**Background**

The automation team of a poultry research institute needs a small wheeled ground robot that patrols broiler houses and maps them with a lidar, looking for birds and floor eggs. The team will build ten a year for its own trials. It is a middle-priced product: sound bought units are welcome, costly tooling is not. Floors are level but covered in litter that cakes onto everything. The air holds dust and ammonia, and the robot is washed between flocks.

**Goals**

- Patrol at 0.6 m/s or more, for 4 hours at an average draw of 100 W.
- Turn round within a circle of 1.1 m, between feeder lines.
- Carry a 5 kg instrument on four M5 threads, 100 × 75 mm apart.
- Give the lidar a clear level view all round.
- Stop within 0.3 m when a button on the robot is struck or the radio stop opens.
- Let worn wheel seals be changed without opening the dry space.

**Constraints**

- Size: at most 650 mm wide, 800 mm long at any lamp aim, and 400 mm high without the instrument. Ground clearance at least 40 mm.
- Mass: at most 30 kg without the instrument, for two people to lift.
- Protection: IP65.
- Knocks: 190 N square on the front or rear; 320 N rearward on either front corner, when it catches a post.
- Lidar, already chosen: 103.3 mm across, 71.7 mm high, 0.83 kg, 12 V. Its base has one 1/4-20 thread and two 4 mm pin holes 88.9 mm apart.
- Two stock work lamps, 76 mm square, each on a foot with one M8 thread, aimed by hand 30° up or down.
- One stock forward camera, 32 mm square and 30 mm long without its lens, with two M3 threads underneath and a USB lead.

## Design

## What the litter house asks

With its instrument the robot weighs about 31 kg, from an estimated 26 kg empty. I take a tyre friction of 0.7.

- Push with all wheels slipping: 31 × 9.81 × 0.7 = 213 N. This exceeds the brief's square knock of 190 N, so front and rear are to stand 213 N.
- Wheel load: 76 N on level ground, 152 N when it rocks on two wheels.
- Skidding one side: 152 × 0.7 × 0.09 m = 9.6 N m.
- Small fittings: a jolt of 10 g.

Caked litter decides the rest. Chains, motors and most wiring go inside one closed body, and the four axles turn through its walls.

## Turning in 1.1 m

| Choice | Taken | Rejected, and why |
|---|---|---|
| Steering | Skid steer, four fixed wheels | Front wheels steered 30° on a 356.5 mm wheelbase put the turning centre 356.5 / tan 30° = 617 mm from the middle, so the circle exceeds 1.2 m |
| Drive | One motor a side, a chain to the second axle | Four motors: two in line take 2 × 166.5 = 333 mm of the 360 mm inside, which leaves 13.5 mm a side for a 40 mm coupling |
| Body | Open-topped tub and one cover | An open frame with sealed boxes leaves chains in the litter and adds seals |
| Axle support | One cartridge holding both bearings and the seal | Separate bearing blocks would have to be aligned in a welded tub |

The right motor drives the rear axle and the left motor the front one. Each reaches past the centreline, so they cannot share an axle. The left drive is the right one turned half round. Only the two rails differ.

## Body and its one large joint

The tub is 366 × 560 mm, of 3 mm 5052, with its underside 55 mm above the ground. Its end walls are cut back below. A flat rim carries a foam gasket, squeezed from 8 to 5 mm by eight M6 screws, which draw the cover down onto standoffs. The screws stand in lugs outside the gasket, so their holes need no seal.

The cover is 2 mm sheet. Its roof, at 272 mm, carries the lidar; a 5 mm plate bonded beneath it holds the two locating pins. The rear slope carries the instrument on closed nuts, and the stop button.

## Drive from motor to tyre

- **Speed:** 80 rpm on a 180 mm tyre gives π × 0.18 × 80 / 60 = 0.75 m/s.
- **Torque:** each gear motor gives 8 N m rated and 16 N m peak. A skid turn needs up to 9.6 N m, a fifth over the rating, for the seconds that it lasts.
- **Coupling:** an Oldham coupling rated 28 N m keeps chain pull off the gearbox bearing.
- **Chain:** the 15-tooth sprocket has a pitch radius of 22.9 mm, so peak pull is 16 / 0.0229 = 700 N. An 06B-1 chain breaks near 8.9 kN.
- **Slack:** an idler in a slotted post takes up 22 mm, over two pitches. The lower run, when slack, slides on an acetal strip.
- **Bearings:** two 20 × 37 × 9 mm bearings sit 29 mm apart. Chain pull, 20 mm inboard of the inner one, loads it with 700 × 49.2 / 29 = 1.19 kN. Wheel load and skidding raise that to 1.7 kN at most, against a static rating near 3.6 kN.
- **Hub key:** 16 N m at 7.5 mm radius is 2.13 kN on 2 × 15 mm of aluminium, or 71 MPa.

The seal runs on a hardened, ground track. Both axle ends are 15 mm, so their keyways pass inside its 20 mm bore. A cup-shaped slinger laps over the housing's nose to keep litter off the lip.

## Catching a post

The bumper bar is 560 mm long, wider than the 556 mm over the tyres, so it meets the post first. Two cranked steel brackets carry it at ±149 mm.

With 320 N at 275 mm from the middle, the near bracket takes 320 × (275 + 149) / 298 = 455 N. Taken as a lone cantilever it sees 47 N m at the wall fold. On 51 × 4² / 6 = 136 mm³ that is 346 MPa, against 355 MPa yield for S355. The bar ties the two brackets and relieves this, but the margin is thin, and the sum leaves out that the bar loads only the lower 20 mm of each. The brackets, still 4 mm in the model, must become 5 mm thick before release: on 51 × 5² / 6 = 213 mm³ the 47 N m is 221 MPa.

The fold edge lies 7.6 mm from the wall screws, so each is pulled with 47 / 0.0076 / 2 = 3.1 kN. Blind bosses welded behind the wall take this and keep the screw holes watertight. The 3 mm wall alone would be too weak. With the side walls taken as hinges, the near one carries 320 × (275 + 180) / 360 = 404 N, which bends the front wall at the fold, 134 mm away, with 54 N m. Even over its full 105 mm height, on 105 × 3² / 6 = 158 mm³, that is about 340 MPa, where 5052 softened by welding yields near 90 MPa. A 10 mm plate therefore backs it from side wall to side wall, 55 mm high, with two horns that rise to the upper bosses between the nuts. On 55 × 10² / 6 = 917 mm³ the 54 N m is 59 MPa, without the wall's help. The plate is welded to the bosses, whose pull would otherwise stay in the thin wall. The bar itself reaches about 200 MPa at its countersunk hole; 6061-T6 yields at about 240 MPa or more.

## Pieces and how they are made

At ten a year, every made piece but the circuit board comes from sheet, bar or a printer, without moulds.

| Pieces | Material | Process and what it asks |
|---|---|---|
| Tub, rim, rails, posts, ribs, guard | 5052-H32, 3 mm | Laser, brake, TIG; powder coated after welding, threads and seal faces masked |
| Cover skin, sides, frame | 5052-H32, 2 mm | The same |
| Motor plates; deck and battery straps | 5052-H32, 4 mm; 2 mm | Laser; deck and straps folded |
| Lidar plate | 6061-T6, 5 mm | Laser, pin holes reamed |
| Axles | Stainless 420 | Turned, milled, track induction hardened, ground |
| Housings, hubs, slingers | 6061-T6 | Turned, anodised; housing and hub fits cut in one chucking |
| Blind bosses | 6061-T6 | Turned; tapped after welding |
| Backing plate | 5052-H32, 10 mm | Laser; boss holes countersunk toward the wall, to clear the bosses' weld beads |
| Idler pins | Stainless 303 | Turned, milled |
| Wear strips | Acetal, 3 mm | Cut from sheet |
| Gasket, battery pads | Closed-cell foam | Cut from sheet |
| Brackets, lamp shelves | S355, 4 mm; brackets to become 5 mm | Laser, brackets folded; welded, coated |
| Bumper bar | 6061-T6 | Sawn, milled, coated |
| Camera holder | PETG | Printed |
| Interface board | FR4 | Etched and populated |

Wheels, bearings, seals, chains, sprockets, couplings, motors, battery and panel fittings are bought.

## Power, stopping and leads

The battery holds 25.6 V × 20 Ah = 512 Wh. Using 80 % of it gives 4.1 h at 100 W. It sits on foam pads between the rails.

Opening the stop loop drops a contactor that puts each motor on a 2.2 ohm resistor. There is no holding brake, which level floors allow.

Motor driver, contactor and brake resistors sit on the rear wall and the computer on the floor, so the tub carries their heat away without cooling openings. Lamp and camera leads pass one slit gland in the front wall. The cover's two leads have loops long enough to stand it beside the robot.

## Building and servicing it

1. Press in studs and nuts while the press can reach, then weld, with the bosses before the plate that backs them, tap the bosses and coat.
2. Fit computer and wear strips. Build each axle cartridge on the bench and screw it on from outside; add its sprocket inside.
3. Fit the wall electronics. Lower each motor, on its plate, into the fork in its rail. Fit idlers and chains.
4. Fit slingers and wheels, wall fittings, battery and the ready-built deck, then wire up.
5. Add bumper, lamps and camera, with their leads, then the cover.

A seal is changed from outside with wheel and slinger off. The battery lifts out after the cover, two straps and its own leads.

## Check against the brief

| Target | Verdict |
|---|---|
| 0.6 m/s | Met: 0.75 m/s at rated motor speed |
| 4 h at 100 W | Met by calculation: 4.1 h on 80 % of the charge |
| 1.1 m circle | 0.93 m about the middle of the wheels; the true skid centre is to be tested |
| 5 kg on M5, 100 × 75 mm | Pattern met; stiffness of the 2 mm slope to be tested |
| Clear level view | Met without the instrument: lenses at about 311 mm, everything else below 300 mm |
| Stop in 0.3 m | Estimated 0.12 m; to be tested |
| Seal change from outside | Met: the seal draws off over the 15 mm axle end, and the sealed bearings stay in place behind it |
| 650 × 800 × 400 mm | Met: 560 × 714 × 344 mm with lamps fully down; 679 mm long with lamps 10° up |
| 40 mm clearance | Met: 55 mm on unsquashed tyres |
| 30 kg | Estimated 26 kg; to be weighed |
| IP65 | To be tested, first at the cover's ends, which have no screws between the corners |
| Ammonia | Open: it can crack the lidar's nickel-plated brass socket and, through the vent's membrane, the brass deck posts; these and the camera holder's blackened steel screw must become stainless |
| 190 N front and rear | To be tested, at 213 N; open at the front while lamps are aimed below level |
| 320 N on a corner | Not shown with 4 mm brackets, whose margin is thin: 346 of 355 MPa there, 59 of 90 MPa in the plate behind the wall; to be tested with 5 mm ones |
| Lidar, lamps, camera | Threads, pins and lamp aim met. At 30° up the cooling fins clear the cover by 4 mm, over the 3 mm that its lip keeps for weld beads and scatter; brackets 4 mm shorter would leave only 0.1 mm |
| Middle price | Not costed |

Trade-offs, some still open:

- The camera holder stands 7 mm ahead of the bar and meets a flat wall first. The bar backs it there.
- Lamps aimed below level also stand ahead of the bar, by up to 42 mm, and would take the knock themselves. This stays open: the bar must come forward by as much, as the cover leaves the lamps no room to go back, unless the buyer exempts lowered lamps. Will he?
- The lidar's plug, the stop button and the antenna shade its lowest beams to the rear, the lamps do so ahead, and the roof's edges to the sides. An instrument taller than about 60 mm would cut the level view. How tall will the buyer's be? A riser could lift the lidar by up to 400 − 344 = 56 mm.

## Lidar height still to be settled

The model that follows has no lidar riser. Its height follows from the instrument's, and so waits for the buyer's answer.

design.py (build123d, millimetres) builds the pieces and their assembly, and ends with product, the parts list, where each made piece names the folder of its shop programs. Part 1 of 3:

FILE: design.py
"""Poultry-house ground robot: a welded, sealed body on four chain-driven wheels, with a roof lidar, two lamps and a camera."""

import math

from build123d import *

# The origin lies on the ground amid the wheels; the front is -y; left is -x.

UP = (Align.CENTER, Align.CENTER, Align.MIN)
DOWN = (Align.CENTER, Align.CENTER, Align.MAX)
CLEAR = {3: 3.4, 4: 4.5, 5: 5.5, 6: 6.6, 8: 9}  # clearance holes, ISO 273
CLINCH = {3: (4.2, 6.3, 1.5), 4: (5.4, 7.9, 2), 6: (8.7, 11, 4)}  # self-clinching nuts: hole, body, height
CLOSED_NUT_HOLE, CLOSED_NUT_HEAD, CLOSED_NUT_L, CLOSED_NUT_THREAD = 7.9, 10.3, 11, 9  # self-clinching M5 with a closed end, which keeps a wall tight

# Tub
TUB_W, TUB_T, TUB_BEND = 366, 3, 4
TUB_FRONT = -299
TUB_REAR = 261
FLOOR, KNEE, NOSE, TAIL = 55, 90, 50, 35  # underside, foot of the end walls, their cut-backs
RIM, RIM_W = 195, 15  # top and width of the sealing rim
GUARD_W, GUARD_TOP, GUARD_REAR, GUARD_LIP, GUARD_DRAIN = 340, 100, 294, 20, 8  # it meets a wall before isolator and antenna do
WALL_OUT = TUB_W / 2
WALL_IN = WALL_OUT - TUB_T
FLOOR_IN = FLOOR + TUB_T
TUB_L, TUB_Y = TUB_REAR - TUB_FRONT, (TUB_REAR + TUB_FRONT) / 2
TUB_LINE = [(TUB_FRONT, RIM - TUB_T), (TUB_FRONT, KNEE), (TUB_FRONT + NOSE, FLOOR), (TUB_REAR - TAIL, FLOOR), (TUB_REAR, KNEE), (TUB_REAR, RIM - TUB_T)]

# Cover
SHEET_T, SHEET_BEND, COVER_W = 2, 3, 372
LIP, EAVE, ROOF = 189, 207, 272  # heights of the lip's edge, its fold and the roof
ROOF_FRONT, ROOF_REAR = -140, 36
LIP_HOLE, LIP_HOLE_Z = 2.5, 196.5
LIP_GAP = 3  # from each end wall, for the weld beads and the scatter of two weldments
GASKET_W, GASKET_T, GASKET_GAP = 9, 8, 5  # wide; free and squeezed
COVER_SCREW_X, COVER_SCREW_PITCH, COVER_HOLE, STANDOFF_D = 196, 160, 7, 8.7  # upright screws draw the cover down onto standoffs in the rim
COVER_LUG_OUT, COVER_LUG_TIP, COVER_LUG_ROOT = 207, 20, 44
PAYLOAD_Y, PAYLOAD_W, PAYLOAD_L, STOP_Y = 148, 100, 75, 224  # on the rear slope
COVER_IN = COVER_W / 2 - SHEET_T
FRAME_TOP = RIM + GASKET_GAP + SHEET_T
COVER_FRONT, COVER_REAR = TUB_FRONT - LIP_GAP - SHEET_T, TUB_REAR + LIP_GAP + SHEET_T
COVER_LINE = [(COVER_REAR, LIP), (COVER_REAR, EAVE), (ROOF_REAR, ROOF), (ROOF_FRONT, ROOF), (COVER_FRONT, EAVE), (COVER_FRONT, LIP)]
REAR_SLOPE = math.atan2(ROOF - EAVE, COVER_REAR - ROOF_REAR)

# Lidar
LIDAR_D, LIDAR_H, LIDAR_BASE, LIDAR_WINDOW, LIDAR_Y = 103.3, 71.7, 20, 37, -79
LIDAR_SCREW, LIDAR_SCREW_L, LIDAR_PIN, LIDAR_PINS = 6.35, 14.3, 4, 88.9  # VLP-16 base: 1/4-20 UNC and two pin holes
LIDAR_PLATE_L, LIDAR_PLATE_W, LIDAR_PLATE_T, PIN_PRESS = 110, 44, 5, 0.03
LIDAR_OUTLET_Z, LIDAR_SOCKET_Y, LIDAR_CABLE = 10, 80, 6
M12_FLANGE, M12_TAIL, M12_DEEP, M12_REACH, M12_BEND, M12_ARM = 4, 15, 9, 8.5, 26, 29  # IEC 61076-2-101 socket and angled plug

# Wheels
TYRE_D, TYRE_W, TRACK = 180, 56, 500
WHEELBASE = 356.5
BEAD_D, BEAD_W, WHEEL_T, WHEEL_FLANGE = 100, 42, 1.5, 8  # 4 inch split rim
GROOVES, ZIGZAGS, GROOVE_W, ZIGZAG = ((6, 87), (18, 83.5)), 48, 2.4, 1.3  # each groove's place and floor radius
VALVE_Z = 11
AXLE_Y, AXLE_Z = WHEELBASE / 2, TYRE_D / 2

# Axle cartridge. Its housing's sizes count outward from the wall's outer face.
BEARING_D, BEARING_OD, BEARING_W, BEARING_AT, BEARING_SPAN = 20, 37, 9, 0, 20  # two 6904-2RS, either side of the axle's collar
SEAL_D, SEAL_W, SEAL_NOSE = 35, 7, 17.7  # DIN 3760 AS 20 x 35 x 7, and where its shaft's lead-in starts
CIRCLIP_D, CIRCLIP_T, CIRCLIP_SLOT, END_PLAY = 39, 1.5, 1.6, 0.2  # DIN 472 37 x 1.5
HOUSING_D, HOUSING_PLAY, SPIGOT_L, HOUSING_FLANGE_D, HOUSING_FLANGE_T, HOUSING_PCD, HOUSING_ROOT = 44, 0.3, 14, 70, 6, 60, 1
WEB_D, WEB_T, LEAD_IN = 33, 2, 0.5
ORING_D, ORING_CORD, ORING_W, ORING_DEEP = 46, 2, 2.7, 1.5  # the water presses it onto its groove's inner flank
WEB_AT = BEARING_AT + BEARING_SPAN + BEARING_W
SEAL_SEAT = WEB_AT + WEB_T
HOUSING_NOSE = SEAL_SEAT + SEAL_W + LEAD_IN
CIRCLIP_AT = BEARING_AT - BEARING_W - END_PLAY - CIRCLIP_SLOT

# Axle, slinger and hub. The axle's sizes count from its inner end.
AXLE_D, AXLE_PLAY, AXLE_X, AXLE_L, COLLAR_D = 15, 0.02, 121, 129, 23
SEAT_D, TRACK_D, SEAL_CONE = 20.01, 19.95, 3  # bearing seats k5; the seal's track h11, hardened and ground
SPROCKET_STOP, SLINGER_STOP = 40, 104
COLLAR_AT = WALL_OUT + BEARING_AT - AXLE_X
TRACK_AT = WALL_OUT + WEB_AT + LEAD_IN - AXLE_X
KEY_W, KEY_DEEP, KEY_TOP, KEY_L, KEY_AT, HUB_KEY_L, HUB_KEY_AT = 5, 3, 9.8, 36, 20, 20, 117  # DIN 6885 A 5 x 5
END_THREAD, END_DRILL, CENTRE_HOLE = 17, 21, 4
SLINGER_D, SLINGER_T, SLINGER_L, SLINGER_GAP, SLINGER_BORE = 50, 2, 10, 0.5, 15.1  # its skirt laps over the housing's nose, as a labyrinth
HUB_X = AXLE_X + SLINGER_STOP + SLINGER_T
HUB_FACE = TRACK / 2 - WHEEL_T - HUB_X
HUB_D, HUB_FLANGE_D, HUB_FLANGE_T, HUB_PCD, HUB_ROOT = 28, 72, 8, 56, 2
HUB_PILOT_D, HUB_PILOT_L, HUB_SEAT, HUB_RECESS, PILOT_PLAY = 30, 4, 24, 22, 0.1
END_WASHER_D, END_WASHER_T = 20, 4  # thick enough to bridge a bore under an M6 screw
BONDED_SEAL_ID, BONDED_SEAL_OD, BONDED_SEAL_T, BONDED_SEAL_WEB, BONDED_SEAL_LIP = 6.7, 11, 1, 8.25, 0.15  # under the lidar's screw

# Motor and its Oldham coupling, in line with the driven axle
GEAR_D, GEAR_L, CAN_D, CAN_L, ENCODER_L = 56, 61.5, 52, 85, 16
MOTOR_SHAFT, MOTOR_OUT, MOTOR_PILOT, MOTOR_PCD, MOTOR_PLUGS = 12, 32, 32, 44, 10
MOTOR_KEY_W, MOTOR_KEY_L, MOTOR_KEY_DEEP, MOTOR_KEY_TOP, MOTOR_KEY_AT = 4, 20, 2.5, 7.8, 20  # DIN 6885 A 4 x 4 x 20
COUPLING_D, COUPLING_L, COUPLING_HUB, TENON_W, TENON_H, DISC_BORE = 38, 40, 15, 12, 5, 20
MOTOR_PLATE_T, MOTOR_PLATE_W, MOTOR_PLATE_LOW, MOTOR_PLATE_TOP = 4, 68, 26, 42
PLATE_SCREWS, PLATE_SCREW_RISE, MOTOR_WINDOW, MOTOR_GATE = 50, 32, 44, 24  # the gate lets the motor lift out
COUPLING_X = AXLE_X + COUPLING_HUB - COUPLING_L
MOTOR_X = COUPLING_X + COUPLING_HUB - MOTOR_OUT
RAIL_X = MOTOR_X + MOTOR_PLATE_T

# Chain drive, ISO 606 06B-1
PITCH, TEETH, LINKS, ROLLER_D, PLATE_H = 9.525, 15, 90, 6.35, 8.26
TOOTH_W, TIP_D, BOSS_D, SPROCKET_L = 5.3, 49.7, 34, 25
TOOTH_STEP = 360 / TEETH
PITCH_R = PITCH / 2 / math.sin(math.pi / TEETH)
CHAIN_X = AXLE_X + SPROCKET_STOP - TOOTH_W / 2
CHAIN_SPARE = (LINKS - TEETH) * PITCH - 2 * WHEELBASE  # the idler takes it up
IDLER_LIFT = math.sqrt(CHAIN_SPARE * WHEELBASE / 2)
IDLER_Z = AXLE_Z + PITCH_R * math.cos(math.radians(TOOTH_STEP / 4)) + IDLER_LIFT - PITCH_R
IDLER_LOW, IDLER_HIGH = 98, 156  # at the top it has taken up 22 mm, over two pitches and 2.6 % of the chain
IDLER_BORE, IDLER_W, IDLER_RING, IDLER_OD, IDLER_PLAY, IDLER_END_PLAY = 10, 9, 17, 30, 0.03, 0.2  # its bearing is a 6200-2RS
IDLER_POST_X, IDLER_POST_W, IDLER_POST_LEG, IDLER_POST_TOP, IDLER_SLOT = 146, 44, 20, 174, 10
PIN_FOOT_D, PIN_FOOT, PIN_D, PIN_L, TONGUE_W, TONGUE_H, CLIP_D, CLIP_SLOT = 20, 4, 14, 20, 9.7, 2.5, 8, 1.05  # groove for DIN 6799 8
PIN_SHOULDER = CHAIN_X - IDLER_W / 2 - IDLER_POST_X
PIN_GROOVE = PIN_SHOULDER + IDLER_W + IDLER_END_PLAY
PIN_THREAD, PIN_DRILL = 12, 15  # from the tongue's end
STRIP_L, STRIP_W, STRIP_T, STRIP_EAR, STRIP_STUDS = 300, 16, 3, 18, 220  # the slack lower run slides on it

# Bumper
BAR_L, BAR_H, BAR_T, BAR_CHAMFER, BAR_Z, BAR_FRONT = 560, 20, 10, 5, 110, -378
BAR_SINK = 11.3  # for ISO 10642 M5
BAR_BACK, BAR_TOP, BAR_MID = BAR_FRONT + BAR_T, BAR_Z + BAR_H, BAR_Z + BAR_H / 2
BRACKET_T, BRACKET_BEND, BRACKET_H, BRACKET_ANGLE, BRACKET_HOLE = 4, 8, 51, 40, 6
BRACKET_FROM, BRACKET_FOLD, BRACKET_SCREW_X, BRACKET_SCREW_Z = 30, 50, 38, (119, 152)
SHELF_W, SHELF_L, FOOT_SCREW_Y = 34, 26, -349
BLIND_D, BLIND_L, BLIND_THREAD, BLIND_DRILL = 14, 20, 13, 16  # welded bosses for the M5 screws, which keep the wall tight
BACKING_T, BACKING_LOW, BACKING_TOP, BACKING_NOTCH, BACKING_PLAY, BACKING_SINK = 10, 95, 150, 140.5, 0.3, 22  # the plate that backs the wall round them
HORN_IN, HORN_OUT, HORN_TOP = 25, 68, 170  # it rises to the upper bosses, between the nuts

# Lamps
LAMP_X, LAMP_Y, LAMP_Z, LAMP_TILT = 149, -366, 150, 10  # the pivot, and the upward aim; at 30 up the fins clear the cover by 4
LAMP_W, LAMP_R, LAMP_MID, LAMP_FACE, LAMP_DEEP, LENS_W = 76, 11, 50, -12, 18, 54
OPTIC_D, OPTICS = 26.5, ((0, 12), (-13.4, -11.5), (13.4, -11.5))
LUG_W, LUG_D, EAR_T, EAR_R, FOOT_H = 35, 15, 6.5, 8.5, 10
LAMP_RIB, LAMP_RIB_PITCH = 0.8, 24
LAMP_OUTLET = (0, 19, 36)

# Camera
HOLDER_X, HOLDER_W, HOLDER_WALL, HOLDER_APRON, HOLDER_FLOOR, HOLDER_TOP, HOLDER_SCREW_Z = 36, 42, 3, 7, 139, 176.5, 122
HOLDER_BACK = -332
HOLDER_PLAY = 0.5  # on the coated bar
HOLDER_WINDOW_W, HOLDER_WINDOW_H = 10, 18  # behind the camera; it passes the USB-A plug of its lead, 8 x 16
CAMERA_W, CAMERA_L, CAMERA_PINHOLES = 32, 30, 25
LENS_MOUNT, LENS_THREAD = 12, 6
CAMERA_SCREWS, CAMERA_GRIP = (9, 21), 8  # from its back
CAMERA_BACK, CAMERA_Z = HOLDER_BACK - HOLDER_WALL, HOLDER_FLOOR + CAMERA_W / 2

# Fittings in the end walls
GLAND_Z, GLAND_H, INSERT_D, INSERT_PCD, INSERT_TURN = 162, 24, 25.4, 18, 20
OUTSIDE_CABLE = 4  # the gland is drawn tight, closed on its cables
PORT_X, PORT_Z, PORT_H, CHAIN_STUD = 89.5, 169, 19, 3
SENSOR_PORT_X, SENSOR_PORT_Z = -125, 172
REAR_Z, ISOLATOR_X, CHARGE_X, VENT_X, ANTENNA_X = 165, -110, 110, -155, 155
PANEL_PLAY, PLUG_H = 0.3, 3
WALL_SEAL, WALL_SEAL_GAP = 1, 0.8  # the rubber washer under each fitting, free and squeezed

# Battery, rails, deck and electronics
BATTERY_Y, BATTERY_W, BATTERY_L, BATTERY_H = 53, 160, 180, 120
POLE_X, POLE_Y, POLE_W, POLE_L, POLE_H, POLE_THREAD = 55, 74, 14, 20, 8, 10
FUSE_AT, FUSE_W, FUSE_L, FUSE_LOW, FUSE_TOP, FUSE_OUTLETS = 11, 44, 24, 6, 16, {"main": 22, "charge": 44}  # the fuse holder on the plus post
PAD_L, PAD_W, PAD_T, PAD_GAP = 120, 20, 5, 3.5  # free and squeezed
RIB_L, RIB_H = 130, 30  # a pad on the front rib presses the battery against the rear one
STRAP_SPAN, STRAP_W, STRAP_H = 84, 30, 12
BATTERY_Z = FLOOR_IN + PAD_GAP
FRONT_RIB, REAR_RIB = BATTERY_Y - BATTERY_L / 2 - PAD_GAP, BATTERY_Y + BATTERY_L / 2
STRAP_Y = [BATTERY_Y + k * STRAP_SPAN / 2 for k in (-1, 1)]
RAIL_TOP = BATTERY_Z + BATTERY_H + PAD_GAP  # its tab for the straps
RAIL_STEP, RAIL_FORK, RAIL_DRIVEN, RAIL_TRAILING = 128, 134, 220, 149  # heights of its tab for the deck and of its motor fork; its two ends
TAB_OUT, TAB_PAST, POST_X = 111, 10, 102
RAIL_HOLES = ((0, IDLER_Z, 26), (BATTERY_Y, 118, 56), (-90, 90, 36))  # for the idler screw's driver, and lightening: y, z, diameter
DECK_Y, POST_SPAN, POST_H = -90, 70, 18
POST_Y = [DECK_Y + k * POST_SPAN / 2 for k in (-1, 1)]
DECK_W, DECK_FRONT, DECK_REAR, DECK_LIP, DECK_SEAT, FRONT_ROW = 280, -234, -47, 14, 6, -186
DECK_TOP = RAIL_STEP + POST_H + SHEET_T
FOOT_T, EAR, WALL_EAR = 2, 6, 8  # a unit's mounting flange, and its holes' distance from the case
COMPUTER = (0, -96, 130, 100, 42)  # x, y, width, length, height
COMPUTER_EARS = [(i * 72, j * 35) for i in (-1, 1) for j in (-1, 1)]
UNITS = {  # on the deck: x, y, width, length, height, and the way its two ears point
    "Lidar interface": (-88, DECK_Y, 70, 50, 24, "y"),
    "Inertial unit": (80, DECK_Y, 24, 36, 12, "y"),
    "Converter": (-108, FRONT_ROW, 50, 64, 22, "y"),
    "Network switch": (0, FRONT_ROW, 90, 50, 24, "x"),
    "Radio": (108, FRONT_ROW, 50, 70, 20, "y"),
}
WALL_UNITS = {  # inside the rear wall, which takes their heat: x, z, width, length, height, and the rows of its studs
    "Fuse block": (-110, 122, 70, 46, 24, (0,)),
    "Motor driver": (0, 132, 76, 60, 20, (-22, 22)),
    "Contactor": (118, 128, 60, 40, 28, (14,)),
    "Brake resistor": (30, 176, 28, 16, 15, (0,)),  # and its twin on the left
}
BOARD_X, BOARD_Y, BOARD_L, BOARD_W, BOARD_R, BOARD_T, BOARD_LIFT = 5, DECK_Y, 100, 60, 3, 1.6, 6
BOARD_HOLES = [(i * (BOARD_L / 2 - 5), j * (BOARD_W / 2 - 5)) for i in (-1, 1) for j in (-1, 1)]
BOARD_PLUGS = {  # the middle of each header on the board
    "supply": (-43, 0), "lidar": (-32, -24), "computer": (-17, -24), "left lamp": (-2, -24), "right lamp": (12, -24), "switch": (28, -24),
    "sensor": (-28, 24), "stop": (12, 24), "coil": (28, 24), "radio": (43, 0), "charger": (43, 13),
}


# Helpers
def fold_corners(line, t, r, inside=True):
    """Each corner of a folded sheet's two faces with its radius; the metal lies to the left of the line."""
    points = [Vector(p) for p in line]
    ways = [(b - a).normalized() for a, b in zip(points, points[1:])]
    near, far = [], []
    for k, p in enumerate(points):
        a, b = ways[max(k - 1, 0)], ways[min(k, len(ways) - 1)]
        turn = a.cross(b).Z
        radii = (0, 0) if abs(turn) < 1e-9 else (r + t, r) if turn > 0 else (r, r + t)
        near.append((p, radii[0]))
        far.append((p + Vector(-a.Y - b.Y, a.X + b.X) * (t / (1 + a.dot(b))), radii[1]))
    return near + far[::-1] if inside else near


def rounded(corners):
    """A polygon from (point, radius) pairs."""
    with BuildSketch(mode=Mode.PRIVATE) as sketch:
        with BuildLine():
            Polyline(*[p for p, _ in corners], close=True)
        make_face()
        for p, radius in corners:
            if radius:
                fillet(sketch.vertices().sort_by_distance(Vector(p))[0], radius)
    return sketch.sketch


def folded(line, t, r):
    """The section of a sheet folded along a line."""
    return rounded(fold_corners(line, t, r))


def turned(*points):
    """The half section of a round piece, from (radius, z) points, ready to revolve."""
    return Plane.XZ * rounded([(p[:2], p[2] if len(p) > 2 else 0) for p in points])


def hexagon(flats, z, height):
    """A hexagon with its corners on x, chamfered like a nut."""
    corner = flats / math.sqrt(3)
    drop = (corner - flats / 2) * 0.6
    with BuildPart(mode=Mode.PRIVATE) as part:
        revolve(turned((0, z), (flats / 2, z), (corner + 0.1, z + drop), (corner + 0.1, z + height - drop), (flats / 2, z + height), (0, z + height)), Axis.Z)
        with BuildSketch(Plane.XY.offset(z)):
            RegularPolygon(corner, 6)
        extrude(amount=height, mode=Mode.INTERSECT)
    return part.part


def facing(origin, z, x):
    return Plane(origin=origin, x_dir=x, z_dir=z).location


def across(x, y, z, turn=0, way=1):
    """A place on an axis across the robot; its own x points `turn` degrees up from rearward."""
    return facing((x, y, z), (way, 0, 0), (0, math.cos(math.radians(turn)), math.sin(math.radians(turn))))


def front_wall(x, z, out=0):
    return facing((x, TUB_FRONT - out, z), (0, -1, 0), (1, 0, 0))


def rear_wall(x):
    return facing((x, TUB_REAR, REAR_Z), (0, 1, 0), (-1, 0, 0))


def rear_slope(y):
    return facing((0, y, ROOF - (y - ROOF_REAR) * math.tan(REAR_SLOPE)), (0, math.sin(REAR_SLOPE), math.cos(REAR_SLOPE)), (1, 0, 0))


def case_place(name, side=1):
    """The middle of a cased unit's underside."""
    if name in WALL_UNITS:
        return facing((side * WALL_UNITS[name][0], TUB_REAR - TUB_T, WALL_UNITS[name][1]), (0, -1, 0), (1, 0, 0))
    return Pos(*UNITS[name][:2], DECK_TOP) if name in UNITS else Pos(*COMPUTER[:2], FLOOR_IN)


def ears(name):
    """The screw holes of a cased unit, from its middle."""
    if name in WALL_UNITS:
        _, _, w, _, _, rows = WALL_UNITS[name]
        return [(k * (w / 2 + WALL_EAR), row) for k in (-1, 1) for row in rows]
    if name in UNITS:
        _, _, w, l, _, way = UNITS[name]
        return [(k * (w / 2 + EAR), 0) if way == "x" else (0, k * (l / 2 + EAR)) for k in (-1, 1)]
    return COMPUTER_EARS


def sealing_frame(width, length, hole):
    """The outline that the tub's rim and the cover's frame share: an opening, and four lugs a side."""
    slant = (COVER_LUG_ROOT - COVER_LUG_TIP) / 2 * (width / 2 - WALL_OUT) / (COVER_LUG_OUT - WALL_OUT)
    root, tip = COVER_LUG_ROOT / 2 - slant, COVER_LUG_TIP / 2
    lug = rounded([((width / 2, -root), 0), ((COVER_LUG_OUT, -tip), 6), ((COVER_LUG_OUT, tip), 6), ((width / 2, root), 0)])
    with BuildSketch(mode=Mode.PRIVATE) as frame:
        Rectangle(width, length)
        with GridLocations(0, COVER_SCREW_PITCH, 1, 4), PolarLocations(0, 2):
            add(lug)
        RectangleRounded(TUB_W - 2 * RIM_W, TUB_L - 2 * RIM_W, 10, mode=Mode.SUBTRACT)
        with GridLocations(2 * COVER_SCREW_X, COVER_SCREW_PITCH, 2, 4):
            Circle(hole / 2, mode=Mode.SUBTRACT)
    return frame.sketch


FLIP = Rot(180, 0, 0)
UNIT_SCREWS = [(UNITS[name][0] + x, UNITS[name][1] + y) for name in UNITS for x, y in ears(name)]
BOARD_SCREWS = [(BOARD_X + x, BOARD_Y + y) for x, y in BOARD_HOLES]
POSTS = [(i * POST_X, y) for i in (-1, 1) for y in POST_Y]
STRAP_SCREWS = [(i * POST_X, y) for y in STRAP_Y for i in (-1, 1)]
BRACKET_SCREWS = [(i * BRACKET_SCREW_X, z) for i in (-1, 1) for z in BRACKET_SCREW_Z]
COMPUTER_STUDS = [(COMPUTER[0] + x, COMPUTER[1] + y) for x, y in COMPUTER_EARS]
CHAIN_STUDS = [(i * (CHAIN_X - STRIP_EAR), j * STRIP_STUDS / 2) for i in (-1, 1) for j in (-1, 1)]
WALL_STUDS = [case_place(name, side) * Pos(x, y) for name in WALL_UNITS for side in ((1, -1) if name == "Brake resistor" else (1,)) for x, y in ears(name)]
PLATE_HOLES = [(k * PLATE_SCREWS / 2, PLATE_SCREW_RISE) for k in (-1, 1)]
LIDAR_SOCKET, STOP_SEAT, PAYLOAD = rear_slope(LIDAR_SOCKET_Y), rear_slope(STOP_Y), rear_slope(PAYLOAD_Y)
PAYLOAD_NUTS = [PAYLOAD * Pos(i * PAYLOAD_W / 2, j * PAYLOAD_L / 2) for i in (-1, 1) for j in (-1, 1)]
FRONT_FITTINGS = [(0, GLAND_Z, 32), (-PORT_X, PORT_Z, 22), (PORT_X, PORT_Z, 22), (SENSOR_PORT_X, SENSOR_PORT_Z, 16)]  # x, z, thread
REAR_FITTINGS = [(ISOLATOR_X, 22), (CHARGE_X, 22), (VENT_X, 12), (ANTENNA_X, 10)]


# Tub
def make_tub_pan():
    with BuildPart() as pan:
        extrude(Plane.YZ * folded(TUB_LINE, TUB_T, TUB_BEND), WALL_IN, both=True)
        for x, z, thread in FRONT_FITTINGS:
            with Locations(front_wall(x, z)):
                Hole((thread + PANEL_PLAY) / 2, TUB_T)
        with Locations(*[front_wall(x, z) for x, z in BRACKET_SCREWS]):
            Hole(CLEAR[5] / 2, TUB_T)
        for x, thread in REAR_FITTINGS:
            with Locations(rear_wall(x)):
                Hole((thread + PANEL_PLAY) / 2, TUB_T)
        with Locations(*[Pos(x, y, FLOOR_IN) for x, y in COMPUTER_STUDS + CHAIN_STUDS], *WALL_STUDS):  # for M4 clinch studs
            Hole(2, TUB_T)
    return pan.part


def make_tub_side():
    with BuildPart() as side:
        with BuildSketch(Plane.YZ):
            add(rounded(fold_corners(TUB_LINE, TUB_T, TUB_BEND, inside=False)))
            with Locations((-AXLE_Y, AXLE_Z), (AXLE_Y, AXLE_Z)):  # for the axle housings and their closed nuts
                Circle((HOUSING_D + HOUSING_PLAY) / 2, mode=Mode.SUBTRACT)
                with PolarLocations(HOUSING_PCD / 2, 3, 90):
                    Circle(CLOSED_NUT_HOLE / 2, mode=Mode.SUBTRACT)
        extrude(amount=TUB_T)
    return side.part


def make_tub_rim():
    with BuildPart() as rim:
        extrude(sealing_frame(TUB_W, TUB_L, STANDOFF_D), TUB_T, dir=(0, 0, 1))
    return rim.part


def make_rear_guard():
    with BuildPart() as guard:
        extrude(Plane.YZ * folded([(GUARD_REAR, GUARD_TOP - GUARD_LIP), (GUARD_REAR, GUARD_TOP), (TUB_REAR, GUARD_TOP)], TUB_T, TUB_BEND), GUARD_W / 2, both=True)
        fillet(guard.edges().filter_by(Axis.Y).group_by(Axis.Z)[0], 5)
        with Locations((0, TUB_REAR + 1.5 * GUARD_DRAIN, GUARD_TOP)), GridLocations(GUARD_W / 4, 0, 4, 1):
            Hole(GUARD_DRAIN / 2)
    return guard.part


def make_blind_boss():
    rim, c = BLIND_D / 2, LEAD_IN
    with BuildPart() as boss:
        revolve(turned((2.5, 0), (rim - c, 0), (rim, c), (rim, BLIND_L), (0, BLIND_L), (0, BLIND_DRILL + 1.3), (2.1, BLIND_DRILL), (2.1, BLIND_THREAD), (2.5, BLIND_THREAD)), Axis.Z)
    return boss.part


def make_backing_plate():
    half = [((WALL_IN, BACKING_LOW), 0), ((WALL_IN, BACKING_TOP), 0), ((HORN_OUT, BACKING_TOP), 6), ((HORN_OUT, HORN_TOP), 6), ((HORN_IN, HORN_TOP), 6), ((HORN_IN, BACKING_NOTCH), 8)]
    with BuildPart() as plate:  # its upper face lies on the wall; its notch keeps the gland's nut from turning
        with BuildSketch():
            add(rounded(half + [((-x, z), r) for (x, z), r in half[::-1]]))
        extrude(amount=BACKING_T)
        with Locations(*[(x, z, BACKING_T) for x, z in BRACKET_SCREWS]):  # sunk to clear the bosses' weld beads
            CounterSinkHole((BLIND_D + BACKING_PLAY) / 2, BACKING_SINK / 2, counter_sink_angle=90)
    return plate.part


def inner_rail(way):
    """A rail on the right, with its motor fork toward the rear (way 1) or the front (way -1)."""
    fold, fork = TUB_T + TUB_BEND, AXLE_Y - MOTOR_PLATE_W / 2 - 3
    tabs = [(RAIL_TOP, STRAP_Y), (RAIL_STEP, POST_Y)]
    high, low = RAIL_TOP - fold, RAIL_STEP - fold
    top = [((STRAP_Y[1] + 2 * TAB_PAST, high), 0), ((STRAP_Y[0] - 2 * TAB_PAST, high), 0), ((POST_Y[1] + 2 * TAB_PAST, low), 4)]
    if way > 0:
        rear, front = [((RAIL_DRIVEN, RAIL_FORK), 6), ((fork, RAIL_FORK), 10)], [((-RAIL_TRAILING, low), 10)]
    else:
        rear, front = [((RAIL_TRAILING, low), 10)], [((-fork, low), 2), ((-fork, RAIL_FORK), 3), ((-RAIL_DRIVEN, RAIL_FORK), 6)]
    foot = [((end[0][0], FLOOR_IN), 0) for end in (front[-1], rear[0])]
    with BuildPart(mode=Mode.PRIVATE) as rail:
        with BuildSketch(Plane.YZ.offset(RAIL_X)):
            add(rounded(foot + rear + top + front))
            with Locations((way * AXLE_Y, AXLE_Z)):
                RectangleRounded(MOTOR_WINDOW, MOTOR_WINDOW, 5, mode=Mode.SUBTRACT)
                Rectangle(MOTOR_GATE, RAIL_FORK, align=(Align.CENTER, Align.MIN), mode=Mode.SUBTRACT)
                with Locations(*PLATE_HOLES):
                    Circle(CLINCH[6][0] / 2, mode=Mode.SUBTRACT)
            for y, z, d in RAIL_HOLES:
                with Locations((y, z)):
                    Circle(d / 2, mode=Mode.SUBTRACT)
        extrude(amount=TUB_T)
        for z, (first, last) in tabs:
            tab = folded([(TAB_OUT, z), (RAIL_X, z), (RAIL_X, z - fold - 1)], TUB_T, TUB_BEND)
            extrude(Pos(0, first - TAB_PAST) * (Plane.XZ * tab), last - first + 2 * TAB_PAST, dir=(0, 1, 0))
            with Locations((POST_X, first, z), (POST_X, last, z)):
                Hole(CLINCH[4][0] / 2, TUB_T)
    return rail.part


def make_right_rail():
    with BuildPart() as rail:
        add(inner_rail(1))
    return rail.part


def make_left_rail():
    with BuildPart() as rail:
        add(mirror(inner_rail(-1), Plane.YZ, mode=Mode.PRIVATE))
    return rail.part


def make_idler_post():
    half, room = IDLER_POST_W / 2, PIN_D + 2
    with BuildPart() as post:  # its face looks along +x
        extrude(Pos(0, 0, FLOOR_IN) * folded([(-IDLER_POST_LEG, -half), (0, -half), (0, half), (-IDLER_POST_LEG, half)], TUB_T, TUB_BEND), IDLER_POST_TOP - FLOOR_IN, dir=(0, 0, 1))
        with BuildSketch(Plane.YZ), Locations((0, (IDLER_LOW + IDLER_HIGH) / 2)):
            RectangleRounded(IDLER_SLOT, IDLER_HIGH - IDLER_LOW + room, 2)
        extrude(amount=-TUB_T, mode=Mode.SUBTRACT)
    return post.part


def make_battery_rib():
    with BuildPart() as rib:
        with BuildSketch():
            add(rounded([((-RIB_L / 2, 0), 0), ((RIB_L / 2, 0), 0), ((RIB_L / 2, RIB_H), 10), ((-RIB_L / 2, RIB_H), 10)]))
        extrude(amount=TUB_T)
    return rib.part


# Cover
def make_cover_skin():
    with BuildPart() as skin:
        extrude(Plane.YZ * folded(COVER_LINE, SHEET_T, SHEET_BEND), COVER_IN, both=True)
        with Locations(front_wall(0, LIP_HOLE_Z, TUB_FRONT - COVER_FRONT)):
            Hole(LIP_HOLE / 2, SHEET_T)
        with Locations((0, LIDAR_Y, ROOF)):
            Hole(4, SHEET_T)
            with GridLocations(LIDAR_PINS, 0, 2, 1):
                Hole(LIDAR_PIN / 2 + 0.5, SHEET_T)
        for places, d in (([LIDAR_SOCKET], 16 + PANEL_PLAY), ([STOP_SEAT], 22 + PANEL_PLAY), (PAYLOAD_NUTS, CLOSED_NUT_HOLE)):
            with Locations(*places):
                Hole(d / 2, SHEET_T)
    return skin.part


def make_cover_side():
    line = [(COVER_REAR, FRAME_TOP), *COVER_LINE[1:-1], (COVER_FRONT, FRAME_TOP)]  # it stands on the frame
    with BuildPart() as side:
        with BuildSketch(Plane.YZ):
            add(rounded(fold_corners(line, SHEET_T, SHEET_BEND, inside=False)))
        extrude(amount=SHEET_T)
    return side.part


def make_cover_frame():
    with BuildPart() as frame:
        extrude(sealing_frame(COVER_W, TUB_L + 2 * LIP_GAP, COVER_HOLE), SHEET_T, dir=(0, 0, 1))
    return frame.part


def make_cover_gasket():
    with BuildPart() as gasket:
        with BuildSketch():
            RectangleRounded(TUB_W - RIM_W + GASKET_W, TUB_L - RIM_W + GASKET_W, 8 + GASKET_W)
            RectangleRounded(TUB_W - RIM_W - GASKET_W, TUB_L - RIM_W - GASKET_W, 8, mode=Mode.SUBTRACT)
        extrude(amount=GASKET_T)
    return gasket.part


def make_lidar_plate():
    with BuildPart() as plate:
        with BuildSketch():
            RectangleRounded(LIDAR_PLATE_L, LIDAR_PLATE_W, 15)
        extrude(amount=LIDAR_PLATE_T)
        Hole(6.8 / 2)
        with GridLocations(LIDAR_PINS, 0, 2, 1):
            Hole((LIDAR_PIN - PIN_PRESS) / 2)
    return plate.part


# Running gear
def make_axle():
    r, seat, collar, track, c = (AXLE_D - AXLE_PLAY) / 2, SEAT_D / 2, COLLAR_D / 2, TRACK_D / 2, LEAD_IN
    top = COLLAR_AT + BEARING_SPAN
    with BuildPart() as axle:
        revolve(turned((0, CENTRE_HOLE), (CENTRE_HOLE * math.tan(math.radians(30)), 0), (r - c, 0), (r, c), (r, SPROCKET_STOP, 0.2), (seat - c, SPROCKET_STOP), (seat, SPROCKET_STOP + 2 * c),
                       (seat, COLLAR_AT), (collar, COLLAR_AT), (collar, top), (seat, top), (seat, TRACK_AT), (track, TRACK_AT), (track, SLINGER_STOP - SEAL_CONE),
                       (SEAL_NOSE / 2, SLINGER_STOP), (r, SLINGER_STOP, 0.2), (r, AXLE_L - c), (r - c, AXLE_L),
                       (3, AXLE_L), (3, AXLE_L - END_THREAD), (2.5, AXLE_L - END_THREAD), (2.5, AXLE_L - END_DRILL), (0, AXLE_L - END_DRILL - 1.5)), Axis.Z)
        with BuildSketch(Plane.YZ.offset(AXLE_D / 2 - KEY_DEEP)):  # both keyways lie under the seal's bore, so its lips pass clear
            for at, length in ((KEY_AT, KEY_L), (HUB_KEY_AT, HUB_KEY_L)):
                with Locations((0, at)):
                    SlotOverall(length, KEY_W, rotation=90)
        extrude(amount=KEY_DEEP, mode=Mode.SUBTRACT)
    return axle.part


def make_axle_housing():
    body, flange, bore, seal, c = HOUSING_D / 2, HOUSING_FLANGE_D / 2, BEARING_OD / 2, SEAL_D / 2, LEAD_IN
    groove = ORING_D / 2
    with BuildPart() as housing:  # one piece holds both bearings and the seal in line
        revolve(turned((bore + c, -SPIGOT_L), (body - c, -SPIGOT_L), (body, c - SPIGOT_L), (body, 0), (groove, 0), (groove, ORING_DEEP), (groove + ORING_W, ORING_DEEP), (groove + ORING_W, 0),
                       (flange, 0), (flange, HOUSING_FLANGE_T - c), (flange - c, HOUSING_FLANGE_T), (body, HOUSING_FLANGE_T, HOUSING_ROOT), (body, HOUSING_NOSE - c), (body - c, HOUSING_NOSE),
                       (seal + c, HOUSING_NOSE), (seal, HOUSING_NOSE - 2 * c), (seal, SEAL_SEAT), (WEB_D / 2, SEAL_SEAT), (WEB_D / 2, WEB_AT), (bore, WEB_AT),
                       (bore, CIRCLIP_AT + CIRCLIP_SLOT), (CIRCLIP_D / 2, CIRCLIP_AT + CIRCLIP_SLOT), (CIRCLIP_D / 2, CIRCLIP_AT), (bore, CIRCLIP_AT), (bore, c - SPIGOT_L)), Axis.Z)
        with PolarLocations(HOUSING_PCD / 2, 3):
            Hole(CLEAR[5] / 2)
    return housing.part


def make_hub():
    bore, c, back, end = AXLE_D / 2, LEAD_IN, HUB_FACE - HUB_FLANGE_T, HUB_FACE + HUB_PILOT_L
    barrel, flange, pilot = HUB_D / 2, HUB_FLANGE_D / 2, (HUB_PILOT_D - PILOT_PLAY) / 2
    with BuildPart() as hub:
        revolve(turned((bore, c), (bore + c, 0), (barrel - c, 0), (barrel, c), (barrel, back, HUB_ROOT), (flange - c, back), (flange, back + c), (flange, HUB_FACE - c), (flange - c, HUB_FACE),
                       (pilot, HUB_FACE), (pilot, end - c), (pilot - c, end), (HUB_RECESS / 2, end), (HUB_RECESS / 2, HUB_SEAT), (bore, HUB_SEAT)), Axis.Z)
        with Locations((KEY_TOP / 2, 0, 0)):
            Box(KEY_TOP, KEY_W, HUB_SEAT, align=UP, mode=Mode.SUBTRACT)
        with Locations((0, 0, HUB_FACE)), PolarLocations(HUB_PCD / 2, 4, 45):
            Hole(CLEAR[6] / 2, HUB_FLANGE_T)
    return hub.part


def make_litter_slinger():
    bore, skirt, rim, c = SLINGER_BORE / 2, HOUSING_D / 2 + SLINGER_GAP, SLINGER_D / 2, LEAD_IN
    end = SLINGER_T - SLINGER_L
    with BuildPart() as slinger:
        revolve(turned((bore + 0.2, 0), (skirt, 0), (skirt, end + c), (skirt + c, end), (rim - c, end), (rim, end + c), (rim, SLINGER_T - c), (rim - c, SLINGER_T), (bore, SLINGER_T), (bore, 0.2)), Axis.Z)
    return slinger.part


def make_motor_plate():
    half = MOTOR_PLATE_W / 2
    with BuildPart() as plate:
        with BuildSketch():
            add(rounded([((-half, -MOTOR_PLATE_LOW), 10), ((half, -MOTOR_PLATE_LOW), 10), ((half, MOTOR_PLATE_TOP), 8), ((-half, MOTOR_PLATE_TOP), 8)]))
            Circle(MOTOR_PILOT / 2 + 0.15, mode=Mode.SUBTRACT)
            with PolarLocations(MOTOR_PCD / 2, 4, 45):
                Circle(CLEAR[5] / 2, mode=Mode.SUBTRACT)
            with Locations(*PLATE_HOLES):
                Circle(CLEAR[6] / 2, mode=Mode.SUBTRACT)
        extrude(amount=MOTOR_PLATE_T)
    return plate.part


def make_wear_strip():
    with BuildPart() as strip:
        with BuildSketch():
            RectangleRounded(STRIP_W, STRIP_L, 4)
            with Locations((-STRIP_EAR / 2, 0)), GridLocations(0, STRIP_STUDS, 1, 2):
                SlotCenterToCenter(STRIP_EAR, STRIP_W - 2)
            with Locations((-STRIP_EAR, 0)), GridLocations(0, STRIP_STUDS, 1, 2):
                Circle(CLEAR[4] / 2, mode=Mode.SUBTRACT)
        extrude(amount=STRIP_T)
    return strip.part


def make_idler_pin():
    foot, body, journal, c = PIN_FOOT_D / 2, PIN_D / 2, (IDLER_BORE - IDLER_PLAY) / 2, LEAD_IN
    end = -TONGUE_H
    with BuildPart() as pin:
        revolve(turned((3, end), (body - c, end), (body, end + c), (body, 0), (foot - c, 0), (foot, c), (foot, PIN_FOOT - c), (foot - c, PIN_FOOT), (body, PIN_FOOT),
                       (body, PIN_SHOULDER - c), (body - c, PIN_SHOULDER), (journal, PIN_SHOULDER), (journal, PIN_GROOVE), (CLIP_D / 2, PIN_GROOVE),
                       (CLIP_D / 2, PIN_GROOVE + CLIP_SLOT), (journal, PIN_GROOVE + CLIP_SLOT), (journal, PIN_L - c), (journal - c, PIN_L), (0, PIN_L),
                       (0, end + PIN_DRILL + 1.5), (2.5, end + PIN_DRILL), (2.5, end + PIN_THREAD), (3, end + PIN_THREAD)), Axis.Z)
        with GridLocations(0, TONGUE_W + PIN_D, 1, 2):  # two flats slide in the post's slot, and hold the pin against its screw
            Box(PIN_FOOT_D, PIN_D, TONGUE_H, align=DOWN, mode=Mode.SUBTRACT)
    return pin.part


# Battery mount and deck
def make_battery_strap():
    half = STRAP_W / 2
    with BuildPart() as strap:
        extrude(Plane.YZ * folded([(-half, STRAP_H), (-half, 0), (half, 0), (half, STRAP_H)], SHEET_T, SHEET_BEND), TAB_OUT, both=True)
        with GridLocations(2 * POST_X, 0, 2, 1):
            Hole(5 / 2)
    return strap.part


def make_battery_pad():
    with BuildPart() as pad:
        with BuildSketch():
            RectangleRounded(PAD_L, PAD_W, 3)
        extrude(amount=PAD_T)
    return pad.part


def make_deck():
    half = DECK_W / 2
    with BuildPart() as deck:
        extrude(Pos(0, DECK_FRONT) * (Plane.XZ * folded([(half, -DECK_LIP), (half, 0), (-half, 0), (-half, -DECK_LIP)], SHEET_T, SHEET_BEND)), DECK_REAR - DECK_FRONT, dir=(0, 1, 0))
        with Locations(*POSTS):
            Hole(5.5 / 2, SHEET_T)
        with Locations(*UNIT_SCREWS, *BOARD_SCREWS):
            Hole(CLINCH[3][0] / 2, SHEET_T)
        with BuildSketch():  # a window under each of the larger units
            for x, y, w, l, _, _ in [*UNITS.values(), (BOARD_X, BOARD_Y, BOARD_L - 12, BOARD_W, 0, 0)]:
                if min(w, l) >= 4 * DECK_SEAT + 12:
                    with Locations((x, y)):
                        RectangleRounded(w - 2 * DECK_SEAT, l - 2 * DECK_SEAT, 6)
        extrude(amount=-SHEET_T, mode=Mode.SUBTRACT)
    return deck.part


def make_interface_board():
    with BuildPart() as board:
        with BuildSketch():
            RectangleRounded(BOARD_L, BOARD_W, BOARD_R)
            with Locations(*BOARD_HOLES):
                Circle(3.2 / 2, mode=Mode.SUBTRACT)
        extrude(amount=BOARD_T)
    return board.part


# Bumper
def make_bumper_bar():
    with BuildPart() as bar:  # its face looks along +z
        Box(BAR_L, BAR_H, BAR_T, align=DOWN)
        chamfer(bar.faces().sort_by(Axis.Z)[-1].edges().filter_by(Axis.Y), BAR_CHAMFER)
        with GridLocations(2 * LAMP_X, 0, 2, 1):
            CounterSinkHole(CLEAR[5] / 2, BAR_SINK / 2, counter_sink_angle=90)
        with Locations((HOLDER_X, HOLDER_SCREW_Z - BAR_MID)):  # M4
            Hole(2)
    return bar.part


def make_right_bracket():
    slope, back = math.radians(BRACKET_ANGLE), BAR_BACK + BRACKET_T
    arm = (TUB_FRONT - back) / math.sin(slope)
    knee, end, top = BRACKET_FOLD + arm * math.cos(slope), LAMP_X + SHELF_W / 2, BAR_Z + BRACKET_H
    start, stop = (BRACKET_BEND + BRACKET_T) * math.tan(slope / 2), arm - BRACKET_BEND * math.tan(slope / 2)
    with BuildPart() as bracket:
        extrude(Pos(0, 0, BAR_Z) * folded([(end, back), (knee, back), (BRACKET_FOLD, TUB_FRONT), (BRACKET_FROM, TUB_FRONT)], BRACKET_T, BRACKET_BEND), BRACKET_H, dir=(0, 0, 1))
        fillet(bracket.edges().filter_by(Axis.Y).group_by(Axis.X)[0], 3)
        with BuildSketch(Plane((BRACKET_FOLD, TUB_FRONT, 0), x_dir=(math.cos(slope), -math.sin(slope), 0), z_dir=(-math.sin(slope), -math.cos(slope), 0))):  # the arm tapers
            Polygon((start + 1, top), (stop - 1, BAR_TOP), (2 * arm, BAR_TOP), (2 * arm, top), align=None)
        extrude(amount=arm / 2, both=True, mode=Mode.SUBTRACT)
        with Locations(*[front_wall(BRACKET_SCREW_X, z, BRACKET_T) for z in BRACKET_SCREW_Z]):
            Hole(BRACKET_HOLE / 2, BRACKET_T)
        with Locations(front_wall(LAMP_X, BAR_MID, TUB_FRONT - BAR_BACK)):  # M5
            Hole(2.5, BRACKET_T)
    return bracket.part


def make_lamp_shelf():
    half = SHELF_W / 2
    with BuildPart() as shelf:
        with BuildSketch():
            add(rounded([((-half, 0), 0), ((half, 0), 0), ((half, SHELF_L), 6), ((-half, SHELF_L), 6)]))
            with Locations((0, FOOT_SCREW_Y - BAR_BACK - BRACKET_T)):
                Circle(CLEAR[8] / 2, mode=Mode.SUBTRACT)
        extrude(amount=BRACKET_T)
    return shelf.part


def make_left_bracket():
    with BuildPart() as bracket:
        add(mirror(make_right_bracket(), Plane.YZ, mode=Mode.PRIVATE))
    return bracket.part


def make_camera_holder():
    front = BAR_FRONT - HOLDER_APRON
    with BuildPart() as holder:
        with BuildSketch(Plane.YZ):
            Polygon((front, BAR_Z), (HOLDER_BACK, BAR_Z), (HOLDER_BACK, HOLDER_TOP), (CAMERA_BACK, HOLDER_TOP), (front + HOLDER_WALL, HOLDER_FLOOR), (front, HOLDER_FLOOR), align=None)
            with Locations((BAR_FRONT, BAR_Z)):  # it straddles the bar
                Rectangle(BAR_T + HOLDER_PLAY, BAR_H, align=Align.MIN, mode=Mode.SUBTRACT)
        extrude(amount=HOLDER_W / 2, both=True)
        with Locations((0, CAMERA_BACK, HOLDER_FLOOR)):
            Box(HOLDER_W - 2 * HOLDER_WALL, CAMERA_BACK - front, HOLDER_TOP, align=(Align.CENTER, Align.MAX, Align.MIN), mode=Mode.SUBTRACT)
        with Locations(front_wall(0, HOLDER_SCREW_Z, TUB_FRONT - front)):
            CounterBoreHole(CLEAR[4] / 2, 4, 4.2, HOLDER_APRON)
        with BuildSketch(Plane.XZ.offset(-CAMERA_BACK)), Locations((0, CAMERA_Z)):  # cable
            RectangleRounded(HOLDER_WINDOW_W, HOLDER_WINDOW_H, 2)
        extrude(amount=-HOLDER_WALL, mode=Mode.SUBTRACT)
        with Locations(*[Pos(0, CAMERA_BACK - y, BAR_Z) * FLIP for y in CAMERA_SCREWS]):
            CounterBoreHole(CLEAR[3] / 2, 3.25, HOLDER_FLOOR - BAR_Z - CAMERA_GRIP, HOLDER_FLOOR - BAR_Z)
    return holder.part


# Bought: wheel
def make_tyre():
    bead, side, crown, seat = BEAD_D / 2, TYRE_W / 2, TYRE_D / 2, BEAD_W / 2
    lip, shoulder = bead + WHEEL_FLANGE + 1, crown - 7
    with BuildPart() as tyre:
        with BuildSketch(Plane.XZ):
            with BuildLine():
                Polyline((lip, seat), (bead, seat), (bead, seat - 5), (lip, seat - 5))
                ThreePointArc((lip, seat - 5), (crown - 19, side - 5), (shoulder - 3, side - 7.5))
                ThreePointArc((shoulder - 3, side - 7.5), (crown - 6, 0), (shoulder - 3, 7.5 - side))
                ThreePointArc((shoulder - 3, 7.5 - side), (crown - 19, 5 - side), (lip, 5 - seat))
                Polyline((lip, 5 - seat), (bead, 5 - seat), (bead, -seat), (lip, -seat))
                ThreePointArc((lip, -seat), (crown - 19, -side), (shoulder, 3.5 - side))
                ThreePointArc((shoulder, 3.5 - side), (crown, 0), (shoulder, side - 3.5))
                ThreePointArc((shoulder, side - 3.5), (crown - 19, side), (lip, seat))
            make_face()
        revolve(axis=Axis.Z)
        grooves = []
        for z, floor in [(k * z, floor) for z, floor in GROOVES for k in (-1, 1)]:
            section = Wire.make_polygon([(r, 0, z + k * GROOVE_W / 2) for r, k in ((floor, -1), (crown + 3, -1), (crown + 3, 1), (floor, 1))])
            grooves.append(Solid.make_loft([Pos(0, 0, ZIGZAG * (-1) ** k) * Rot(0, 0, k * 180 / ZIGZAGS) * section for k in range(2 * ZIGZAGS + 1)], ruled=True))
        add(grooves, mode=Mode.SUBTRACT)
    return tyre.part


def make_inner_tube():
    bead, top, half = BEAD_D / 2, TYRE_D / 2 - 10, BEAD_W / 2 - 5.2
    with BuildPart() as tube:
        with Locations(Pos(bead + 1, 0, VALVE_Z) * Rot(0, -90, 0)):  # bent car valve with its cap
            Cylinder(3.5, 14, align=UP)
        with Locations((bead - 10, 0, VALVE_Z)):
            Cylinder(3, 10, align=UP)
            with Locations((0, 0, 8)):
                Cylinder(4.2, 9, align=UP)
        revolve(turned((bead, -half, 2), (top, -half, 6), (top, half, 6), (bead, half, 2)), Axis.Z)
        revolve(turned((bead + 1.2, 1.2 - half, 1), (top - 1.2, 1.2 - half, 5), (top - 1.2, half - 1.2, 5), (bead + 1.2, half - 1.2, 1)), Axis.Z, mode=Mode.SUBTRACT)
    return tube.part


def make_rim_half(valve):
    bead, seat = BEAD_D / 2, BEAD_W / 2
    with BuildPart() as rim:
        revolve(turned((HUB_PILOT_D / 2, 0), (bead, 0, 4), (bead, seat), (bead + WHEEL_FLANGE, seat), (bead + WHEEL_FLANGE, seat + WHEEL_T), (bead - WHEEL_T, seat + WHEEL_T, WHEEL_T),
                       (bead - WHEEL_T, WHEEL_T, 4 - WHEEL_T), (HUB_PILOT_D / 2, WHEEL_T)), Axis.Z)
        with PolarLocations(HUB_PCD / 2, 4, 45):
            Hole(CLEAR[6] / 2)
        if valve:
            with Locations(Pos(bead, 0, VALVE_Z) * Rot(0, 90, 0)):
                Hole(4.5, 4)
    return rim.part


# Bought: bearings, chain drive and motor
def make_bearing_outer_ring():
    inner, land, outer, c = (BEARING_D + 5.5) / 2 + 0.05, WEB_D / 2 - 0.4, BEARING_OD / 2, 0.3
    with BuildPart() as ring:  # with its balls and seals
        revolve(turned((inner, 0.5), (land, 0.5), (land, 0), (outer - c, 0), (outer, c), (outer, BEARING_W - c), (outer - c, BEARING_W), (land, BEARING_W), (land, BEARING_W - 0.5), (inner, BEARING_W - 0.5)), Axis.Z)
    return ring.part


def make_inner_ring(bore, outside, width):
    c = 0.3
    with BuildPart() as ring:
        revolve(turned((bore / 2 + c, 0), (outside / 2, 0), (outside / 2, width), (bore / 2 + c, width), (bore / 2, width - c), (bore / 2, c)), Axis.Z)
    return ring.part

def make_circlip():
    outer, width, lug, hole, gap = CIRCLIP_D / 2, 3.6, 5.5, 2.5, 7
    reach = outer - lug + hole
    turn = math.degrees(math.asin((gap / 2 + hole) / reach))
    with BuildPart() as clip:
        with BuildSketch():
            Circle(outer + width)
            with Locations((0, -0.2 * width)):  # it thins toward its lugs
                Circle(outer - 0.8 * width, mode=Mode.SUBTRACT)
            for k in (-1, 1):
                with Locations(Rot(0, 0, k * turn) * Pos(-k * gap / 4, -outer)):
                    Rectangle(2 * hole + gap / 2, 2 * lug)
                with Locations(Rot(0, 0, k * turn) * Pos(0, -reach)):  # for the pliers
                    Circle(hole / 2, mode=Mode.SUBTRACT)
            Circle(outer, mode=Mode.INTERSECT)
            Rectangle(gap, 2 * outer, align=(Align.CENTER, Align.MAX), mode=Mode.SUBTRACT)
        extrude(amount=CIRCLIP_T)
    return clip.part


def make_shaft_seal():
    r, w = TRACK_D / 2, SEAL_W
    h = SEAL_D / 2 - r
    case = [(0.93, 0), (1, 0.1), (1, 0.9), (0.93, 1), (0.76, 1), (0.72, 0.95), (0.72, 0.28)]
    lip = [(0.3, 0.28), (0.25, 0.42), (0.3, 0.56), (0.36, 0.8), (0.3, 0.95), (0.23, 0.95), (0, 0.72), (0.2, 0.28)]
    dust_lip = [(0.2, 0.18), (0, 0.1), (0, 0.04), (0.22, 0)]
    with BuildPart() as seal:  # the weather is at z = 0
        revolve(turned(*[(r + a * h, b * w) for a, b in case], *[(r + a * w, b * w) for a, b in lip + dust_lip]), Axis.Z)
    return seal.part


def toothed_disc(bore):
    """The plate of a sprocket, with a gap on +x."""
    seat, flank, half = 0.505 * ROLLER_D, 0.12 * ROLLER_D * (TEETH + 2), math.radians(70 - 45 / TEETH)
    tip, root, face = TIP_D / 2, (TIP_D - PITCH) / 2, TOOTH_W / 2
    heel = Vector(PITCH_R - seat * math.cos(half), seat * math.sin(half))
    way = Vector(math.sin(half), math.cos(half))
    with BuildPart(mode=Mode.PRIVATE) as disc:
        revolve(turned((bore / 2, -face), (root, -face), (tip, 1.2 - face), (tip, face - 1.2), (root, face), (bore / 2, face)), Axis.Z)
        with BuildSketch(mode=Mode.PRIVATE) as gap:
            with BuildLine():
                end = heel + way * 4.5 + Vector(0, 4.5 ** 2 / 2 / flank)
                ThreePointArc(heel, (PITCH_R - seat, 0), (heel.X, -heel.Y))
                TangentArc(heel, end, tangent=way)
                TangentArc((heel.X, -heel.Y), (end.X, -end.Y), tangent=(way.X, -way.Y))
                Line(end, (end.X, -end.Y))
            make_face()
        with BuildSketch(), PolarLocations(0, TEETH):
            add(gap.sketch)
        extrude(amount=face, both=True, mode=Mode.SUBTRACT)
    return disc.part


def make_sprocket():
    bore, face, c = AXLE_D / 2, TOOTH_W / 2, LEAD_IN
    with BuildPart() as sprocket:
        add(toothed_disc(BOSS_D))
        revolve(turned((bore + c, -face), (BOSS_D / 2, -face), (BOSS_D / 2, SPROCKET_L - face), (bore, SPROCKET_L - face), (bore, c - face)), Axis.Z)
        with Locations((KEY_TOP / 2, 0, 0)):
            Box(KEY_TOP, KEY_W, 2 * SPROCKET_L, mode=Mode.SUBTRACT)
        for turn in (0, 90):
            with Locations(Pos(0, 0, SPROCKET_L / 2) * Rot(0, 0, turn) * Rot(0, 90, 0)):  # M5 set screws
                Cylinder(2.5, BOSS_D, align=UP, mode=Mode.SUBTRACT)
    return sprocket.part


def make_idler():
    inner, outer, half = IDLER_RING / 2 + 0.05, IDLER_OD / 2, IDLER_W / 2
    with BuildPart() as idler:  # one with its bearing's outer ring, balls and seals
        add(toothed_disc(IDLER_OD))
        revolve(turned((inner, 0.5 - half), (outer - 2, 0.5 - half), (outer - 2, -half), (outer, -half), (outer, half), (outer - 2, half), (outer - 2, half - 0.5), (inner, half - 0.5)), Axis.Z)
    return idler.part


def make_coupling_hub(bore, key_w, key_top):
    body = COUPLING_HUB - TENON_H
    with BuildPart() as hub:
        revolve(turned((bore / 2 + LEAD_IN, 0), (COUPLING_D / 2, 0), (COUPLING_D / 2, COUPLING_HUB), (bore / 2, COUPLING_HUB), (bore / 2, LEAD_IN)), Axis.Z)
        with Locations((0, 0, body)), GridLocations(0, TENON_W + COUPLING_D, 1, 2):  # leaves the tenon
            Box(COUPLING_D + 2, COUPLING_D, TENON_H, align=UP, mode=Mode.SUBTRACT)
        with Locations((key_top / 2, 0, 0)):
            Box(key_top, key_w, COUPLING_HUB, align=UP, mode=Mode.SUBTRACT)
        with Locations(Pos(0, 0, body / 2) * Rot(0, 90, 0)):  # M5 set screw
            Cylinder(2.5, COUPLING_D, align=UP, mode=Mode.SUBTRACT)
    return hub.part


def make_coupling_disc():
    length = COUPLING_L - 2 * (COUPLING_HUB - TENON_H)
    with BuildPart() as disc:
        Cylinder(COUPLING_D / 2, length, align=UP)
        Hole(DISC_BORE / 2)
        Box(COUPLING_D + 2, TENON_W, TENON_H, align=UP, mode=Mode.SUBTRACT)
        with Locations((0, 0, length)):
            Box(TENON_W, COUPLING_D + 2, TENON_H, align=DOWN, mode=Mode.SUBTRACT)
    return disc.part


def make_chain():
    """A closed chain round sprockets at the origin and on +x; the idler lifts its +y run."""
    seated = TEETH // 2 + 1
    run = LINKS // 2 - seated + 1
    first = [Vector(PITCH_R, 0).rotate(Axis.Z, 180 + (k - (seated - 1) / 2) * TOOTH_STEP) for k in range(seated)]
    second = [Vector(WHEELBASE, 0) - p for p in first]
    lower = [first[-1] + (second[0] - first[-1]) * (k / run) for k in range(1, run)]
    upper = [second[-1] + (first[0] - second[-1]) * (k / run) + Vector(0, IDLER_LIFT * (1 - abs(2 * k / run - 1))) for k in range(1, run)]
    pins = first + lower + second + upper
    places = [Location((p + q) / 2, (0, 0, math.degrees(math.atan2(q.Y - p.Y, q.X - p.X)))) for p, q in zip(pins, pins[1:] + pins[:1])]
    shapes = []
    for inside, outside, pin_d, pin_l in ((5.72, 8.53, ROLLER_D, 5.72), (8.63, 10.73, 3.28, 13.5)):  # inner link with rollers, outer link with pins
        with BuildPart() as link:
            with BuildSketch(Plane.XY.offset(inside / 2), Plane.XY.offset(-outside / 2)):
                SlotCenterToCenter(PITCH, PLATE_H)
            extrude(amount=(outside - inside) / 2)
            with GridLocations(PITCH, 0, 2, 1):
                Cylinder(pin_d / 2, pin_l)
                if not shapes:
                    Hole(3.36 / 2)
        shapes.append(link.part.solid())
    return Part(Compound([shapes[k % 2].moved(place) for k, place in enumerate(places)]).wrapped)


def make_key(width, length):
    with BuildPart() as key:
        with BuildSketch():
            SlotOverall(length, width)
        extrude(amount=width)
    return key.part


def make_gearbox():
    with BuildPart() as box:
        Cylinder(GEAR_D / 2, GEAR_L, align=DOWN)
        chamfer(box.edges().filter_by(GeomType.CIRCLE), 0.4)
        Cylinder(MOTOR_PILOT / 2, MOTOR_PLATE_T, align=UP)
        Hole(MOTOR_SHAFT / 2 + 0.1, 10)
        with PolarLocations(MOTOR_PCD / 2, 4, 45):
            Hole(2.5, 10)
    return box.part


def make_motor():
    with BuildPart() as motor:
        with Locations((0, 0, -GEAR_L)):
            Cylinder(CAN_D / 2, CAN_L, align=DOWN)
        fillet(motor.edges().group_by(Axis.Z)[0], 1.5)
    return motor.part


def make_encoder():
    with BuildPart() as encoder:
        with Locations((0, 0, -GEAR_L - CAN_L)):
            Cylinder(CAN_D / 2 - 3, ENCODER_L, align=DOWN)
        fillet(encoder.edges().group_by(Axis.Z)[0], 2)
        with Locations((0, 0, -GEAR_L - CAN_L - ENCODER_L)), GridLocations(2 * MOTOR_PLUGS, 0, 2, 1):  # keyed plugs of motor and encoder
            Box(8, 15, 4, align=DOWN)
    return encoder.part
